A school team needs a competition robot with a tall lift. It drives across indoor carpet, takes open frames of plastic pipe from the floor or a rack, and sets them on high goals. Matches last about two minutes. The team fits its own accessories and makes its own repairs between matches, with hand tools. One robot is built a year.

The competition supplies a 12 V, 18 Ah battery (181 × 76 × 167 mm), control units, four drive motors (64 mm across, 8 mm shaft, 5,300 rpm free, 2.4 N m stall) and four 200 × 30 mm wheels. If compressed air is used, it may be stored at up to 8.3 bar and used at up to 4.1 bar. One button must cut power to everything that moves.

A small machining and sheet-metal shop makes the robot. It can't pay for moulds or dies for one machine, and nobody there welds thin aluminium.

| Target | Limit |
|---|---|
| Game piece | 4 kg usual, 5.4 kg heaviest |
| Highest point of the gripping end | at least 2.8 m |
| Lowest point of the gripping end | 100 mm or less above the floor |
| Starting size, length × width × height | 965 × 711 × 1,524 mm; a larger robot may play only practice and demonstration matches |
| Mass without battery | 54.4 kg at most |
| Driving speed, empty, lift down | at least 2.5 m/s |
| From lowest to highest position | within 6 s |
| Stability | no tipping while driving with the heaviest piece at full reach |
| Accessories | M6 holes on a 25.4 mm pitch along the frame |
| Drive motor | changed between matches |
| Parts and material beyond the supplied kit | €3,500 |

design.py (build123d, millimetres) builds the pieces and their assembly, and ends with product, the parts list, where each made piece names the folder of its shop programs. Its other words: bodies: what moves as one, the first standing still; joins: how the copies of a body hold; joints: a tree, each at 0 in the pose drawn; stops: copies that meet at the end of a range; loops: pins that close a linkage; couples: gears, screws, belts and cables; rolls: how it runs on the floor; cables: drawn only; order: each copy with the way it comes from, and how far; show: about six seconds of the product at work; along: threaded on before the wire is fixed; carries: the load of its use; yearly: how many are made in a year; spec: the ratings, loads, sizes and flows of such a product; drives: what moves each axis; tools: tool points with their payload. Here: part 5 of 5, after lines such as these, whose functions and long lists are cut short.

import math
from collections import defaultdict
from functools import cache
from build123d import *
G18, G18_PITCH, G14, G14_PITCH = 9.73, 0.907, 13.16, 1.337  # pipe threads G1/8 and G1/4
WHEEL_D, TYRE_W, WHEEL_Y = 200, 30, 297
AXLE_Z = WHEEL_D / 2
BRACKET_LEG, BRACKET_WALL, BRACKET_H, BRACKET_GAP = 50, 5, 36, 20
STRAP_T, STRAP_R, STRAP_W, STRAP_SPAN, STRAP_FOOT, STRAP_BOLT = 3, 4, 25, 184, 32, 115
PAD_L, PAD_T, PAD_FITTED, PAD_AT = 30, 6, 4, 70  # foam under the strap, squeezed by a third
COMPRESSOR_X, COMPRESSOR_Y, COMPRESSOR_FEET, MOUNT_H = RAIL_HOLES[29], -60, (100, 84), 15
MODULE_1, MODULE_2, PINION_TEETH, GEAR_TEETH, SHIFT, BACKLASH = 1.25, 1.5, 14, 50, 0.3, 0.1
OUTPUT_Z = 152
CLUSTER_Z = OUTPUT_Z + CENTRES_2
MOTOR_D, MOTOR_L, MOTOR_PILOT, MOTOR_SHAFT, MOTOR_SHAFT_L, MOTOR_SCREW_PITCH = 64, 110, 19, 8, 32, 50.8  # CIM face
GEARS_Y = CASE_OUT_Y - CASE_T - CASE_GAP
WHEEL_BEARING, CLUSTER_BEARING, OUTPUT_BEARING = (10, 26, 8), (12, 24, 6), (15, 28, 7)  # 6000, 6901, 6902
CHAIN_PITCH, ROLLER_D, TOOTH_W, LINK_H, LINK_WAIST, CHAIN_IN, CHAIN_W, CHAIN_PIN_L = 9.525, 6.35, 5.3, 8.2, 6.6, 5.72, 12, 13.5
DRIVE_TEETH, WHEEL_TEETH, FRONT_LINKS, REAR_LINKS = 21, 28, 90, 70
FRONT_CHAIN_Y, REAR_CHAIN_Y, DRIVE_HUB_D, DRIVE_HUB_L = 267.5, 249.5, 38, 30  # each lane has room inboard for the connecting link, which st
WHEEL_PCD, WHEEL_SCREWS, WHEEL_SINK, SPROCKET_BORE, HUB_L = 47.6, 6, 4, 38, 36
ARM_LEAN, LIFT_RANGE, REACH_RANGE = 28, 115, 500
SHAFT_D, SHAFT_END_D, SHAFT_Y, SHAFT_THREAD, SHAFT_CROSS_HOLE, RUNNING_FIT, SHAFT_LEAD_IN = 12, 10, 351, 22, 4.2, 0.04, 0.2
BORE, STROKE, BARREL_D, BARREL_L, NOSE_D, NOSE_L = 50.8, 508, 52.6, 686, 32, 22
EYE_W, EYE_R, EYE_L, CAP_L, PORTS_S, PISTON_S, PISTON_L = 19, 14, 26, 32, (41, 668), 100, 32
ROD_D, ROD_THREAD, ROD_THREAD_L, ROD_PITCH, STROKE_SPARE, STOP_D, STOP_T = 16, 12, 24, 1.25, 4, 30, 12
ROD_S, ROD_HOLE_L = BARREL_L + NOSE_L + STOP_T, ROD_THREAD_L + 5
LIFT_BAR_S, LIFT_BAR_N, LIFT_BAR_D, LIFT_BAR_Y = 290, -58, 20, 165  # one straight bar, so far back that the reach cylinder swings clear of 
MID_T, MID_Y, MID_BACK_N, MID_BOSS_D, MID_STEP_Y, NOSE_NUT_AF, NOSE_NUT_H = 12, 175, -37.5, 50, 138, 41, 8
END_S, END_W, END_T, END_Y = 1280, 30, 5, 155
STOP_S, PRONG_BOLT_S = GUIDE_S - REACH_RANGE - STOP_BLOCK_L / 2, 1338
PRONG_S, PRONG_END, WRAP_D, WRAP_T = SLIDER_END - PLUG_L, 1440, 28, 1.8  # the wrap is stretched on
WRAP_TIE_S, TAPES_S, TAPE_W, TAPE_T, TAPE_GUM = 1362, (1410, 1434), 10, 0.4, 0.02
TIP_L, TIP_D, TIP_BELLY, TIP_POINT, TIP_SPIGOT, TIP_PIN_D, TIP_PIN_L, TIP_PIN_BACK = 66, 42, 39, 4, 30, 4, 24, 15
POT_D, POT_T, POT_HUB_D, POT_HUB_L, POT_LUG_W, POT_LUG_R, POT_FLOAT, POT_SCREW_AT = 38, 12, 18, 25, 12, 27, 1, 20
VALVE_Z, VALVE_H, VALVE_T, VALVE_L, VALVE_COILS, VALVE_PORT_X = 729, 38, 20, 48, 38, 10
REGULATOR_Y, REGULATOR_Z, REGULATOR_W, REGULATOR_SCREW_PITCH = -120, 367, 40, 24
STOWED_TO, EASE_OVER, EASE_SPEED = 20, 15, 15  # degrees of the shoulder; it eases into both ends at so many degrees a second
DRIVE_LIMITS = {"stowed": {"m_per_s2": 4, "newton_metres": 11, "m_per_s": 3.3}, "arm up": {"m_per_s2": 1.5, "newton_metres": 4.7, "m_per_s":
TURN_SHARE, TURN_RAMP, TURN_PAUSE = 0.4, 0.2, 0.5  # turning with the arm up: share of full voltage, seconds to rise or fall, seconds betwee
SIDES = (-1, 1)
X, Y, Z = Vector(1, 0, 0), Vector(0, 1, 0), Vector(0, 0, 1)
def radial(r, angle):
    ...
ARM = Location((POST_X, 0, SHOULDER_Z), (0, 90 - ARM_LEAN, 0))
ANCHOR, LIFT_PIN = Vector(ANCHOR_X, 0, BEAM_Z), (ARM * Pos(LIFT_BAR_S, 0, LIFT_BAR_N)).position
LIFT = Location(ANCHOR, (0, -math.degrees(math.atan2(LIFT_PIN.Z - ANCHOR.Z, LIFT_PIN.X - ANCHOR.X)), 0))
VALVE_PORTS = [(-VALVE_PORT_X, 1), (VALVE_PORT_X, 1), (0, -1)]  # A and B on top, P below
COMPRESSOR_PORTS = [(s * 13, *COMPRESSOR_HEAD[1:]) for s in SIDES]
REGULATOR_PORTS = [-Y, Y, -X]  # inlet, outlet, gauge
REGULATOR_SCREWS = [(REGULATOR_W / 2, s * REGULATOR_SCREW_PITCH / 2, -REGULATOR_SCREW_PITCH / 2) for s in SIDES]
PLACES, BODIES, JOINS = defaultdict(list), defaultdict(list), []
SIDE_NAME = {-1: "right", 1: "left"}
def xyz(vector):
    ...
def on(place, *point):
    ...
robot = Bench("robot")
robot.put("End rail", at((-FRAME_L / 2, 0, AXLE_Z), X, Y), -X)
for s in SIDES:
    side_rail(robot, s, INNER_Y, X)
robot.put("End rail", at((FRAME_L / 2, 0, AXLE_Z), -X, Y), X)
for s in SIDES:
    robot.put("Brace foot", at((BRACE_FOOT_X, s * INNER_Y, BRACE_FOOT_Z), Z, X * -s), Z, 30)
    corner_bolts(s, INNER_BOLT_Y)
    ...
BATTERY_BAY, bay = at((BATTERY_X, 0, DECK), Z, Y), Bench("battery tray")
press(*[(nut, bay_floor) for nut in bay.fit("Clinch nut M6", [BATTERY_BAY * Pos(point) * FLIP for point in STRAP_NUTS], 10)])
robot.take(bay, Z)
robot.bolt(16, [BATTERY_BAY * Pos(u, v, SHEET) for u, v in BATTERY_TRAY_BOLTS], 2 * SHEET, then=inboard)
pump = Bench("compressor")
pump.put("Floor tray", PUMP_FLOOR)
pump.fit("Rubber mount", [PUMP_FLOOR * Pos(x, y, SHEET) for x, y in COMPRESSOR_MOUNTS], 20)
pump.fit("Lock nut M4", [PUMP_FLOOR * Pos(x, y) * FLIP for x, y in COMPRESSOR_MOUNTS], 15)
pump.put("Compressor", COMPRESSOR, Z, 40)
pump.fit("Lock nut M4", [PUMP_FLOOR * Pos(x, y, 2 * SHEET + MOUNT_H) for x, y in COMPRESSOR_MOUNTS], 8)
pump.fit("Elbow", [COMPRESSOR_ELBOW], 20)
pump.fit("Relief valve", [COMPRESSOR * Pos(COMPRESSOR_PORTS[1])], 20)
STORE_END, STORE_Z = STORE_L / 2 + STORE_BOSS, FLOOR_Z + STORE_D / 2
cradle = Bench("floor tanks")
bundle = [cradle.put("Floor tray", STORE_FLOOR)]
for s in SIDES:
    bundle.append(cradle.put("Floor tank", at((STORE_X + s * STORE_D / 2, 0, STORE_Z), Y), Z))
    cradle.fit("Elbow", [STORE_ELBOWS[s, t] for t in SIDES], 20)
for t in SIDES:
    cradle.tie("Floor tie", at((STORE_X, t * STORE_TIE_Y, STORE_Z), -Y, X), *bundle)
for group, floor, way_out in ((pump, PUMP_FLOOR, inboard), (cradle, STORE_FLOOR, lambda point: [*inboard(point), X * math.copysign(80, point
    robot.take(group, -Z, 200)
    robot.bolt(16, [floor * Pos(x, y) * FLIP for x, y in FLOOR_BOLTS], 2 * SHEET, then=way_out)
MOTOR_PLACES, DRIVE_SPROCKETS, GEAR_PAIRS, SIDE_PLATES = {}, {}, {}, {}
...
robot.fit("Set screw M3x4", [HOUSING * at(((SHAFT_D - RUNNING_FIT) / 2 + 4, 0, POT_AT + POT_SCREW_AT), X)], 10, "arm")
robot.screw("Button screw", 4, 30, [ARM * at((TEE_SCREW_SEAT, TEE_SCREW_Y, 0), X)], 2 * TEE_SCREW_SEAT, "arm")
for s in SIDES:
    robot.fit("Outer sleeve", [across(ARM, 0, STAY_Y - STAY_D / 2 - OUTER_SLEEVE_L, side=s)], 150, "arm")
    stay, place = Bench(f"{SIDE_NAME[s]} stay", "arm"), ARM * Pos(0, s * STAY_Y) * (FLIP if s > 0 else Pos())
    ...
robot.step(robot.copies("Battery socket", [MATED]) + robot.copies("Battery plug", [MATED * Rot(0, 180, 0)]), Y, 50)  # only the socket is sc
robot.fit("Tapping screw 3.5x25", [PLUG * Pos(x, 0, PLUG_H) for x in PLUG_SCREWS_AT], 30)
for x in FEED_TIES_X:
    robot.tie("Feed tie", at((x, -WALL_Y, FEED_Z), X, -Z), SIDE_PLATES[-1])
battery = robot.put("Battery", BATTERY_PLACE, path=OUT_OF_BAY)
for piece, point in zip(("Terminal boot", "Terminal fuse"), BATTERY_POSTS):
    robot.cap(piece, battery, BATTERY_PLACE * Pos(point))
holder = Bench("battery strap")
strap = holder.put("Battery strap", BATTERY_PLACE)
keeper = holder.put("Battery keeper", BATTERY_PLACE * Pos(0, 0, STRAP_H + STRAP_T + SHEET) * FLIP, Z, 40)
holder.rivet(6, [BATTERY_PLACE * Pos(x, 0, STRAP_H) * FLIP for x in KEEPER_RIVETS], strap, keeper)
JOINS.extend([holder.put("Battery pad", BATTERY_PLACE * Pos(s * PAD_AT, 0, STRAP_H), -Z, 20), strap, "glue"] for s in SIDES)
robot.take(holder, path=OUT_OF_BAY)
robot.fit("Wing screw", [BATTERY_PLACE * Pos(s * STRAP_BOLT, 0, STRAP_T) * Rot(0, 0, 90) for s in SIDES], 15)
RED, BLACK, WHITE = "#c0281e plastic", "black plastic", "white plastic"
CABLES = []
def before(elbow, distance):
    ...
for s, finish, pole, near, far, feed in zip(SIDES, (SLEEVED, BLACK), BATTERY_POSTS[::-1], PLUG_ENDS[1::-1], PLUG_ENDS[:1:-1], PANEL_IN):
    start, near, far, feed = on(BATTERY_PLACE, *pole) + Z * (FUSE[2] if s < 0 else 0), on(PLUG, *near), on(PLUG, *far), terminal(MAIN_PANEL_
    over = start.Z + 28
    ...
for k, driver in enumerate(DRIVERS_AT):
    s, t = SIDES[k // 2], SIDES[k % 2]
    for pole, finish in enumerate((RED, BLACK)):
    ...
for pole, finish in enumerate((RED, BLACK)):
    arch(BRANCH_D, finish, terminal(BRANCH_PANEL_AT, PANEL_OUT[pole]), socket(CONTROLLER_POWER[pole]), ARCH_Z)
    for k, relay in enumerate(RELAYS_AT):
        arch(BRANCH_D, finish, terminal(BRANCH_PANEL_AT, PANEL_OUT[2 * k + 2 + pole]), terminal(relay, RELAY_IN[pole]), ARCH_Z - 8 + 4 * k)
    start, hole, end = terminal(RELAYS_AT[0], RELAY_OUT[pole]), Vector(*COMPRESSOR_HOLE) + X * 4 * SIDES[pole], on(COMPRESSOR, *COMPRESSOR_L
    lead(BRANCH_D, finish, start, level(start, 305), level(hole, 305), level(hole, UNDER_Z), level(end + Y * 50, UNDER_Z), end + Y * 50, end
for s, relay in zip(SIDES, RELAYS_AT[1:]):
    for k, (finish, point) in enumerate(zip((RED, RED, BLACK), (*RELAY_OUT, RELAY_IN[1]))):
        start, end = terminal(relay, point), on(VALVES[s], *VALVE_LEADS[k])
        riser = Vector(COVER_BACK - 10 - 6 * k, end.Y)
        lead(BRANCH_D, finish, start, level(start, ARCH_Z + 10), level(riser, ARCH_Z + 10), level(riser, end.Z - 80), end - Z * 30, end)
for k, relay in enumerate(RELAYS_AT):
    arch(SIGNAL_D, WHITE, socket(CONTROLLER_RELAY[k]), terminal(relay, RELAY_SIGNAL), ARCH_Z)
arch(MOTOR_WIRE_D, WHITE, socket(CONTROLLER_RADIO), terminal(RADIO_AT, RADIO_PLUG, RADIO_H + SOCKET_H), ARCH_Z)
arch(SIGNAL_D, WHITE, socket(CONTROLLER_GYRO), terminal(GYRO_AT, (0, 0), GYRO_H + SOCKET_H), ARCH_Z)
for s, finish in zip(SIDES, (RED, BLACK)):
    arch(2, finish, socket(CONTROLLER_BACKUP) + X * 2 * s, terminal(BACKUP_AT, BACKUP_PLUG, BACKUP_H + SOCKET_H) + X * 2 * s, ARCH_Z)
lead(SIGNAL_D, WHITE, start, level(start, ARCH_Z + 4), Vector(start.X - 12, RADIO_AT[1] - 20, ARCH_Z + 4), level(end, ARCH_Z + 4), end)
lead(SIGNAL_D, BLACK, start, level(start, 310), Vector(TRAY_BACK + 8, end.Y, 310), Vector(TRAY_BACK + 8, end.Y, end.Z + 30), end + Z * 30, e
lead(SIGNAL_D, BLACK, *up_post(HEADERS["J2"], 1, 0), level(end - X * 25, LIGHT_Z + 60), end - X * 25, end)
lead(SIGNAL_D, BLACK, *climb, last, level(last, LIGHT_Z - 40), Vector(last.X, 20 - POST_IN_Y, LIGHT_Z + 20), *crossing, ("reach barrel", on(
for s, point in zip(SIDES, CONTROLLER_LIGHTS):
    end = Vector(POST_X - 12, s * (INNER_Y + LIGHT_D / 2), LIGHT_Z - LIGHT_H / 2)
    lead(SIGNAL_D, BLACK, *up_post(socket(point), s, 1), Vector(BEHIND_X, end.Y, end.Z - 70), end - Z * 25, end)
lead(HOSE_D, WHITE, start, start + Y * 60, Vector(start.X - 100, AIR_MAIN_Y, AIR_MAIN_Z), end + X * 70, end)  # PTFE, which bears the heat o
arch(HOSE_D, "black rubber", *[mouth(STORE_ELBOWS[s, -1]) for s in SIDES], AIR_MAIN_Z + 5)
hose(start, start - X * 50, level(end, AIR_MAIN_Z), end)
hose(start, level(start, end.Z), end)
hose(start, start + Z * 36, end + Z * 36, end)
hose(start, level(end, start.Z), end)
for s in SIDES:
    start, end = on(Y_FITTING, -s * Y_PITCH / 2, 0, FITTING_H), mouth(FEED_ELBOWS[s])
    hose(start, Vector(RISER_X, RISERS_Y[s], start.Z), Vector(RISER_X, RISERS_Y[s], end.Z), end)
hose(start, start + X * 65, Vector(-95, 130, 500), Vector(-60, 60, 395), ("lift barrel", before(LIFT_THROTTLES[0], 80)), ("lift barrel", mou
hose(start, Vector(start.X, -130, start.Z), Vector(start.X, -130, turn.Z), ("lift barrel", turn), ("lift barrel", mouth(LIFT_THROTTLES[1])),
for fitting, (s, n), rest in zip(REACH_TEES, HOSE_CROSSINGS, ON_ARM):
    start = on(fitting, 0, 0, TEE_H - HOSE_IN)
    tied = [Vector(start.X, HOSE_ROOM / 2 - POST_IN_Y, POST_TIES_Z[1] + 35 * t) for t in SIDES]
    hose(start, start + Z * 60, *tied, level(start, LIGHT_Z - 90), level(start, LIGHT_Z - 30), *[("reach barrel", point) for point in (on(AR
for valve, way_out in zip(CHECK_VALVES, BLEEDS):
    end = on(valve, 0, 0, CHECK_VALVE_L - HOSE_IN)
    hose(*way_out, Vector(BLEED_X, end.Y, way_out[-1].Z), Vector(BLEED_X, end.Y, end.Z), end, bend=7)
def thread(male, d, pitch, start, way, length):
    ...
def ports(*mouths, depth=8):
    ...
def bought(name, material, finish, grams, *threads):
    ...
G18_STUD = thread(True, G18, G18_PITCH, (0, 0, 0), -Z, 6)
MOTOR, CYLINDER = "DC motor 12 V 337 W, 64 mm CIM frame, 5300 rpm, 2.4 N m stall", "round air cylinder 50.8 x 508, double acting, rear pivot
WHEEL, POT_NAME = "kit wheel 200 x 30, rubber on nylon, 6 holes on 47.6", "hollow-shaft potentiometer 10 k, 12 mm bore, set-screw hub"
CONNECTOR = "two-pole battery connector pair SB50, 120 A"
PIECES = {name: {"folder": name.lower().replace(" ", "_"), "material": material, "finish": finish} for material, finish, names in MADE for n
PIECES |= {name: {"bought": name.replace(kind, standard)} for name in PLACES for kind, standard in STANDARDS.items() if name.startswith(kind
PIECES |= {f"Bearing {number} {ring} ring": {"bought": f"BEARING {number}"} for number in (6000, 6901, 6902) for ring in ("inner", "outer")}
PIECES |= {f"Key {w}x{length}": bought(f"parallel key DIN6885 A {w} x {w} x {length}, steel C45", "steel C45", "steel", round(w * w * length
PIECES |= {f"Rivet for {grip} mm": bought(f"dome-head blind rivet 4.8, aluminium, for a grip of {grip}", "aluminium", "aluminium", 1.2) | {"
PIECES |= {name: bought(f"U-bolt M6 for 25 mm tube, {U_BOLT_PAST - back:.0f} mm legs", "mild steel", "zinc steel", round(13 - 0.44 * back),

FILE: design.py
PIECES |= {f"{end.capitalize()} chain": bought(f"roller chain ISO 606 06B, {links} links with its connecting link", "steel", "blackened steel", round(3.9 * links)) for end, (_, links, _, _) in WHEELS.items()}
PIECES |= {f"{name} cap": bought(f"ribbed end plug for tube {tube}", "polyethylene", "#a8adb3 plastic", grams) | {"flexible": True} for name, tube, grams in (("Post", "50 x 30 x 3", 8), ("Box", "20 x 20 x 2", 1.8), ("Rail", "dia. 25 x 2.5", 2.9), ("Stay", "dia. 20 x 2", 1.5))}
PIECES |= {
    "Axle bolt": bought(f"hexagon bolt ISO 4014 M10 x {AXLE_L}, 8.8, plain shank", "steel", "zinc steel", 97, thread(True, 10, 1.5, (0, 0, -AXLE_L), Z, AXLE_THREAD)),
    "Tip pin": {"bought": f"ISO2338 {TIP_PIN_D}x{TIP_PIN_L}"},
    "Anchor screw": bought("socket shoulder bolt 12 x 30 with M10 thread", "alloy steel", "blackened steel", 51, thread(True, 10, 1.5, (0, 0, -BRACKET_GAP - 2 * BRACKET_WALL), -Z, 16)),
    "Nose nut": bought("thin nut M32 x 1.5", "mild steel", "zinc steel", 41, thread(False, NOSE_D, 1.5, (0, 0, 0), Z, NOSE_NUT_H)),
    "Shoulder bush": bought("flanged sintered bush 12 x 18 x 12, flange 24 x 3", "sintered bronze", "bronze", 15),
    "Rod eye bush": bought("sintered bronze bush 20 x 26 x 25", "sintered bronze", "bronze", 36),
    "Thick washer": bought("thick washer DIN 7349 M6, 17 x 6.4 x 3", "mild steel", "zinc steel", 4.6),
    "Wing screw": bought("wing screw M6 x 12, DIN 316", "mild steel", "zinc steel", 17, thread(True, 6, 1, (0, 0, 0), -Z, 12)),
    "Pinion spacer": bought("nylon spacer sleeve 8.2 x 12 x 7", "pa66", WHITE, 0.5),
    "Retaining ring": bought("push-on retaining ring for an 8 mm shaft", "spring steel", "blackened steel", 0.4) | {"flexible": True},
    "Board spacer": bought("nylon spacer sleeve M3 x 5, outside 6", "pa66", WHITE, 0.1),
    "Plate grommet": bought("rubber grommet for a 30 mm hole, 30 x 24, 3 mm panel", "rubber", "#9aa2a8 rubber", 3.5),
    "Board grommet": bought("push-in rubber grommet for a 25 mm hole, 25 x 19, 6 mm panel", "rubber", "black rubber", 3),
    "Terminal boot": bought("rubber insulating boot for a stud terminal", "rubber", "#c0281e rubber", 1.3),
    "Terminal fuse": bought("battery terminal fuse 200 A in an insulated block, slower than the main breaker at every current", "PA6", RED, 40),
    "Battery pad": bought(f"self-adhesive foam pad {PAD_L} x {STRAP_W} x {PAD_T}", "foam", "black rubber", 0.7),
    "Rubber mount": bought("rubber buffer mount 15 x 15 M4, two studs 10 mm", "rubber", "black rubber", 8, thread(True, 4, 0.7, (0, 0, 0), -Z, 10), thread(True, 4, 0.7, (0, 0, MOUNT_H), Z, 10)),
    "Tank tie": bought("nylon cable tie, 4.8 wide", "pa66", WHITE, 2),
    "Floor tie": bought("nylon cable tie, 4.8 wide", "pa66", BLACK, 3),
    "Lead tie": bought("nylon cable tie, 4.8 wide", "pa66", "clear", 2),
    "Hose tie": bought("nylon cable tie, 4.8 wide", "pa66", "clear", 2),
    "Feed tie": bought("nylon cable tie, 4.8 wide", "pa66", BLACK, 1),
    "Switch tie": bought("nylon cable tie, 4.8 wide", "pa66", "clear", 2),
    "Wrap tie": bought("nylon cable tie, 4.8 wide", "pa66", "#9aa2a8 plastic", 1),
    "Wrap tape": bought(f"self-adhesive vinyl tape {TAPE_W} wide, two turns", "PVC", "#2c333a plastic", 0.5),
    "Barrel tie": bought("nylon cable tie, 4.8 wide", "pa66", WHITE, 2),
    "Light tie": bought("nylon cable tie, 4.8 wide", "pa66", BLACK, 2),
    "Barrel band": bought("nylon cable tie, 12 wide", "pa66", "#9fb2c0 plastic", 5),
    "Wheel centre": bought(WHEEL, "PA6-GF30", BLACK, 330),
    "Tyre": bought(WHEEL, "rubber", "#9fb0ba rubber", 250),
    "Wheel sprocket": bought(f"plate sprocket 06B, {WHEEL_TEETH} teeth, 6 x M5 on 47.6", "steel C45", "steel", 168, *[thread(False, 5, 0.8, radial(WHEEL_PCD / 2, k * 360 / WHEEL_SCREWS) + Z * TOOTH_W / 2, -Z, TOOTH_W) for k in range(WHEEL_SCREWS)]),
    "Drive sprocket": bought(f"double sprocket 06B, 2 x {DRIVE_TEETH} teeth, bore 15, keyway and set screw", "steel C45", "steel", 385, thread(False, 5, 0.8, X * -DRIVE_HUB_D / 2, X, (DRIVE_HUB_D - OUTPUT_BEARING[0]) / 2)),
    "Motor case": bought(MOTOR, "steel", "black paint", 1250, *[thread(False, 5, 0.8, (s * MOTOR_SCREW_PITCH / 2, 0, 0), -Z, 10) for s in SIDES]),
    "Motor shaft": bought(MOTOR, "steel", "steel", 20),
    "Cylinder body": bought(CYLINDER, "stainless steel 304 and aluminium", "chrome", 1150, thread(True, NOSE_D, 1.5, X * BARREL_L, X, NOSE_L), *[thread(False, G14, G14_PITCH, (s, -BARREL_D / 2, 0), Y, 10) for s in PORTS_S]),
    "Cylinder rod": bought(CYLINDER, "stainless steel", "chrome", 1150, thread(True, ROD_THREAD, ROD_PITCH, X * ROD_S, X, ROD_THREAD_L)),
    "Throttle elbow": bought("exhaust throttle elbow G1/4, 6 mm tube, 10 bar", "brass", "nickel", 32, thread(True, G14, G14_PITCH, (0, 0, 0), -Z, 6)),
    "Elbow": bought("push-in elbow G1/8, 6 mm tube, swivelling, 10 bar", "brass", "nickel", 13, G18_STUD),
    "Straight fitting": bought("push-in fitting G1/8, 6 mm tube, 10 bar", "brass", "nickel", 10, G18_STUD),
    "Y fitting": bought("push-in Y branch G1/8, two 6 mm tubes, 10 bar", "brass", "nickel", 18, G18_STUD),
    "Tee fitting": bought("push-in run tee G1/8, two 6 mm tubes, swivelling, 10 bar", "brass", "nickel", 19, G18_STUD),
    "Check valve": bought("push-in check valve G1/8, 6 mm tube, open toward the thread, 10 bar", "brass", "nickel", 17, G18_STUD),
    "Relief valve": bought("relief valve G1/8, 8.3 bar", "brass", "brass", 38, G18_STUD),
    "Pressure switch": bought("pressure switch G1/8, opens at 7.9 bar, 12 V 2 A", "brass", BLACK, 60, G18_STUD),
    "Gauge": bought("pressure gauge 40, G1/8 back entry, 0 to 10 bar", "brass", BLACK, 55, G18_STUD),
    "Vent valve": bought("vent plug valve G1/8, 10 bar", "brass", "brass", 70, G18_STUD),
    "Regulator": bought("relieving air regulator with backflow G1/8, 0 to 4.1 bar", "zinc", BLACK, 190, *ports(*[(way * REGULATOR_W / 2, -way) for way in REGULATOR_PORTS]), *[thread(False, 6, 1, point, -X, 17) for point in REGULATOR_SCREWS]),
    "Tank": bought("air tank 0.27 l, stainless, two G1/8 ports, 17 bar", "stainless steel 304", "chrome", 290, *ports(*[(Z * s * TANK_END, Z * -s) for s in SIDES])),
    "Floor tank": bought("air tank 2.3 l, aluminium, two G1/8 ports, 14 bar", "aluminium", "black paint", 770, *ports(*[(Z * s * STORE_END, Z * -s) for s in SIDES])),
    "Valve": bought("solenoid valve 5/3 closed centre, G1/8, two coils 12 V 2 W, manual overrides", "aluminium", WHITE, 150, *ports(*[((x, 0, s * VALVE_H / 2), Z * -s) for x, s in VALVE_PORTS])),
    "Compressor": bought("air compressor 12 V 10 A, oil-free, with check valve, 8.3 bar", "steel and aluminium", "black paint", 2100, *ports(*[(point, -Z) for point in COMPRESSOR_PORTS])),
    "Battery": bought("sealed lead-acid battery 12 V 18 Ah", "ABS", "#56585c plastic", 5600),
    "Battery socket": bought(CONNECTOR, "PC", RED, 45),
    "Battery plug": bought(CONNECTOR, "PC", RED, 45),
    "Main breaker": bought("main circuit breaker 12 V 120 A, with off button", "PA6", RED, 110),
    "Main breaker panel": bought("breaker panel 12 V, four resetting breakers 40 A", "PA6", BLACK, 260),
    "Branch breaker panel": bought("breaker panel 12 V, four resetting breakers 20 A", "PA6", BLACK, 180),
    "Speed controller": bought("motor speed controller 12 V 40 A, 140 A surge, PWM input, with fan", "PA6", BLACK, 110),
    "Relay": bought("H-bridge relay module 12 V 20 A, fused", "PA6", "#24408e plastic", 55),
    "Robot controller": bought("robot controller 12 V 1 A, with 5 V regulator, PWM, relay, digital and analogue ports", "ABS", BLACK, 340),
    "Radio": bought("radio modem 900 MHz 7.2 V 1 W", "ABS", BLACK, 130),
    "Backup battery": bought("NiCd battery pack 7.2 V 0.7 Ah, with resetting fuse", "ABS", "#24408e plastic", 160),
    "Gyro": bought("single-axis gyro module 5 V, analogue output", "ABS", BLACK, 8),
    "Team light": bought("team colour LED lamp 5 V 0.5 W", "PC", "clear", 25),
    "Reed switch": bought("reed switch for round air cylinders, 5 to 24 V 0.1 A, with lead", "PA6", BLACK, 4),
    "Potentiometer body": bought(POT_NAME, "PA6", BLACK, 16),
    "Potentiometer hub": bought(POT_NAME, "aluminium", "aluminium", 9, thread(False, 3, 0.5, (POT_HUB_D / 2, 0, POT_SCREW_AT), -X, (POT_HUB_D - SHAFT_D) / 2)),
}


def hinge(name, point, body=None, axis=Y, **words):
    return {"name": name, "type": "hinge", "on": "frame", "moves": body or name, "at": xyz(point), "axis": xyz(axis), **words}


LIFT_STROKE = round((on(ARM * Rot(0, -LIFT_RANGE, 0), LIFT_BAR_S, 0, LIFT_BAR_N) - ANCHOR).length - (LIFT_PIN - ANCHOR).length + 0.5)

JOINTS = [
    hinge("shoulder", ARM.position, "arm", -Y, range=[0, LIFT_RANGE]),  # both ends lie within the cylinder's air cushions
    {"name": "extension", "type": "slide", "on": "arm", "moves": "slider", "at": xyz(on(ARM, END_S, 0)), "axis": xyz(ALONG), "range": [0, REACH_RANGE], "after": {"shoulder": STOWED_TO}},  # lower down the prong would meet the floor
    hinge("reach barrel", ARM.position, on="arm"),
    {"name": "reach rod", "type": "slide", "on": "reach barrel", "moves": "reach rod", "at": xyz(on(ARM, BARREL_L, 0)), "axis": xyz(ALONG), "range": [0, REACH_RANGE]},
    hinge("lift barrel", ANCHOR),
    {"name": "lift rod", "type": "slide", "on": "lift barrel", "moves": "lift rod", "at": xyz(on(LIFT, BARREL_L, 0)), "axis": xyz(LIFT.x_axis.direction), "range": [0, LIFT_STROKE]},
]
COUPLES, WHEEL_DRIVES = [], []
for s, side in SIDE_NAME.items():
    pinions, first_gear, cluster_shaft, output_gear = GEAR_PAIRS[s]
    (front_sprocket, front_chain), (rear_sprocket, rear_chain) = CHAIN_DRIVES[s, "front"], CHAIN_DRIVES[s, "rear"]
    JOINTS += [hinge(f"{side} {end} wheel", (x, s * WHEEL_Y, AXLE_Z)) for end, (x, *_) in WHEELS.items()]
    JOINTS += [hinge(f"{side} {shaft} shaft", (0, s * GEARS_Y, z)) for shaft, z in (("output", OUTPUT_Z), ("cluster", CLUSTER_Z))]
    JOINTS += [hinge(f"{side} motor {k}", MOTOR_PLACES[s, k].position) for k in (1, 2)]
    COUPLES += [
        {"follows": f"{side} output shaft", "drive": f"{side} rear wheel", "between": [DRIVE_SPROCKETS[s], rear_sprocket], "belt": rear_chain},
        {"follows": f"{side} front wheel", "drive": f"{side} output shaft", "between": [front_sprocket, DRIVE_SPROCKETS[s]], "belt": front_chain},
        {"follows": f"{side} cluster shaft", "drive": f"{side} output shaft", "ratio": -GEAR_TEETH / PINION_TEETH, "between": [cluster_shaft, output_gear]},
        *[{"follows": f"{side} motor {k}", "drive": f"{side} cluster shaft", "ratio": -GEAR_TEETH / PINION_TEETH, "between": [pinion, first_gear]} for k, pinion in enumerate(pinions, 1)],
    ]
    WHEEL_DRIVES.append({"joint": f"{side} rear wheel", "by": [f"Motor {part}-{s + 2}" for part in ("case", "shaft")], "rated": 20, "peak": 70, "speed": 1870})  # at 40 A and at stall, through 17 to 1 at 85 %; both motors of a side give this and one is named

product = {
    "name": "Competition robot with a tall pneumatic arm",
    "yearly": 1,
    "pieces": PIECES,
    "bodies": dict(BODIES),
    "joins": JOINS,
    "joints": JOINTS,
    "stops": [
        {"joint": "extension", "at": 0, "between": [REACH_WASHER, REACH_CYLINDER[0]]},
        {"joint": "extension", "at": REACH_RANGE, "between": [STOP_BLOCKS[0], GUIDE_HALVES[0]]},
        {"joint": "shoulder", "at": 0, "between": [LIFT_WASHER, LIFT_CYLINDER[0]]},
    ],
    "loops": [
        {"between": ["lift rod", "arm"], "at": xyz(LIFT_PIN), "axis": xyz(Y)},
        {"between": ["reach rod", "slider"], "at": xyz(on(ARM, STOP_S, 0)), "axis": xyz(Y)},
    ],
    "couples": COUPLES,
    "rolls": {"along": xyz(X), "wheels": [[joint, tyre] for joint, tyre in TYRES.items()]},
    "drives": [
        {"joint": "shoulder", "by": LIFT_CYLINDER, "rated": 170, "peak": 245, "speed": 40},
        {"joint": "extension", "by": REACH_CYLINDER, "rated": 530, "peak": 755, "speed": 300},
        *WHEEL_DRIVES,
    ],
    "tools": [{"on": "Prong tip-1", "at": xyz(on(ARM, PRONG_END, 0)), "payload_kg": 5.4}],  # the heaviest game piece; the usual one has 4 kg
    "controller": {
        "drive_limits": DRIVE_LIMITS,  # it ramps the command to the speed controllers; stowed is below STOWED_TO with the reed switch closed, all else is arm up
        "turn_limits": {  # on the difference of both sides, so that the swung load can't lift the rear wheels; the slider is out when the reed switch is open
            "arm up": {"share": TURN_SHARE, "ramp_s": TURN_RAMP},
            "slider out": {"share": TURN_SHARE, "ramp_s": TURN_RAMP, "pause_s": TURN_PAUSE, "only": "standing"},  # each pulse rises, falls and waits; the gyro ends it early if the robot turns too fast, at a rate that trials must give
        },
        "interlocks": [
            {"valve": "extension, out", "only": {"shoulder_above": STOWED_TO}},
            {"valve": "shoulder, down", "only": {"shoulder_above": STOWED_TO}, "unless": "Reed switch-1"},
        ],
        "easing": {"joint": "shoulder", "last_degrees": EASE_OVER, "speed": EASE_SPEED},  # by pulsing the valve; that leaves the cushions 1 J
    },
    # Supply rails
    #   12 V, 120 A: battery - 200 A fuse - plug - main breaker (its red button cuts every motor and valve) - both breaker panels; 6 AWG
    #   12 V, 4 x 40 A: main breaker panel - one speed controller for each drive motor; 10 AWG; they are set to coast, so that only the controller's ramp brakes
    #   12 V, 4 x 20 A: branch breaker panel - robot controller, and three relay modules; 14 AWG
    #   7.2 V, 1 A: backup pack - robot controller, which keeps radio and team lights alive
    #   5 V, 0.3 A: the robot controller's regulator - team lights, gyro on an analogue input, and sensor board J1 - potentiometer (J2) and pressure switch (J3); reed switch on a digital input
    #   7.9 bar, 5.2 l: compressor - floor tanks - manifold - post tanks - regulator; 19.8 l of free air above 4.1 bar, and one whole cycle takes 19.5
    #   4.1 bar: regulator - both valves. Without power they hold the arm; the vent valve empties tanks and cylinders alike, so lower the arm first
    # Drivers
    #   drive motors: speed controllers 1 and 2 on the right, 3 and 4 on the left, each on a PWM output
    #   compressor: relay 1, which the controller drops when the pressure switch opens; the relief valve backs it up
    #   extension: right valve, relay 2; lift: left valve, relay 3; each output feeds one coil, and both return to the relay's minus
    #   loss of radio drops all relays and speed controllers
    #   at each start the controller first drives in and down, which fills the chambers that the throttles brake with
    "cables": CABLES,
    "order": robot.steps,
    "show": [
        {"move": {"roll": 400}, "seconds": 1},
        {"move": {"shoulder": LIFT_RANGE - 15}, "seconds": 1.6},
        {"move": {"extension": REACH_RANGE}, "seconds": 1.2},
        {"move": {"shoulder": 80}, "seconds": 0.6},
        {"move": {"extension": 0, "roll": 0}, "seconds": 1.1},
        {"move": {"shoulder": 0}, "seconds": 1.3},
    ],
    "carries": [{"on": ["Prong wrap-1"], "newtons": 53}],
    "spec": {
        "grams": 54500,  # with the battery; an estimate
        "volts": 12,
        "loads": [{"in": "Manifold-1", "bar": 8.3}],
        "flows": [{"of": "air", "bar": 8.3, "in": xyz(before(MANIFOLD_ELBOW, 10)), "out": xyz(on(OUTLET, 0, 0, 10)), "bore": 4}],
    },
}
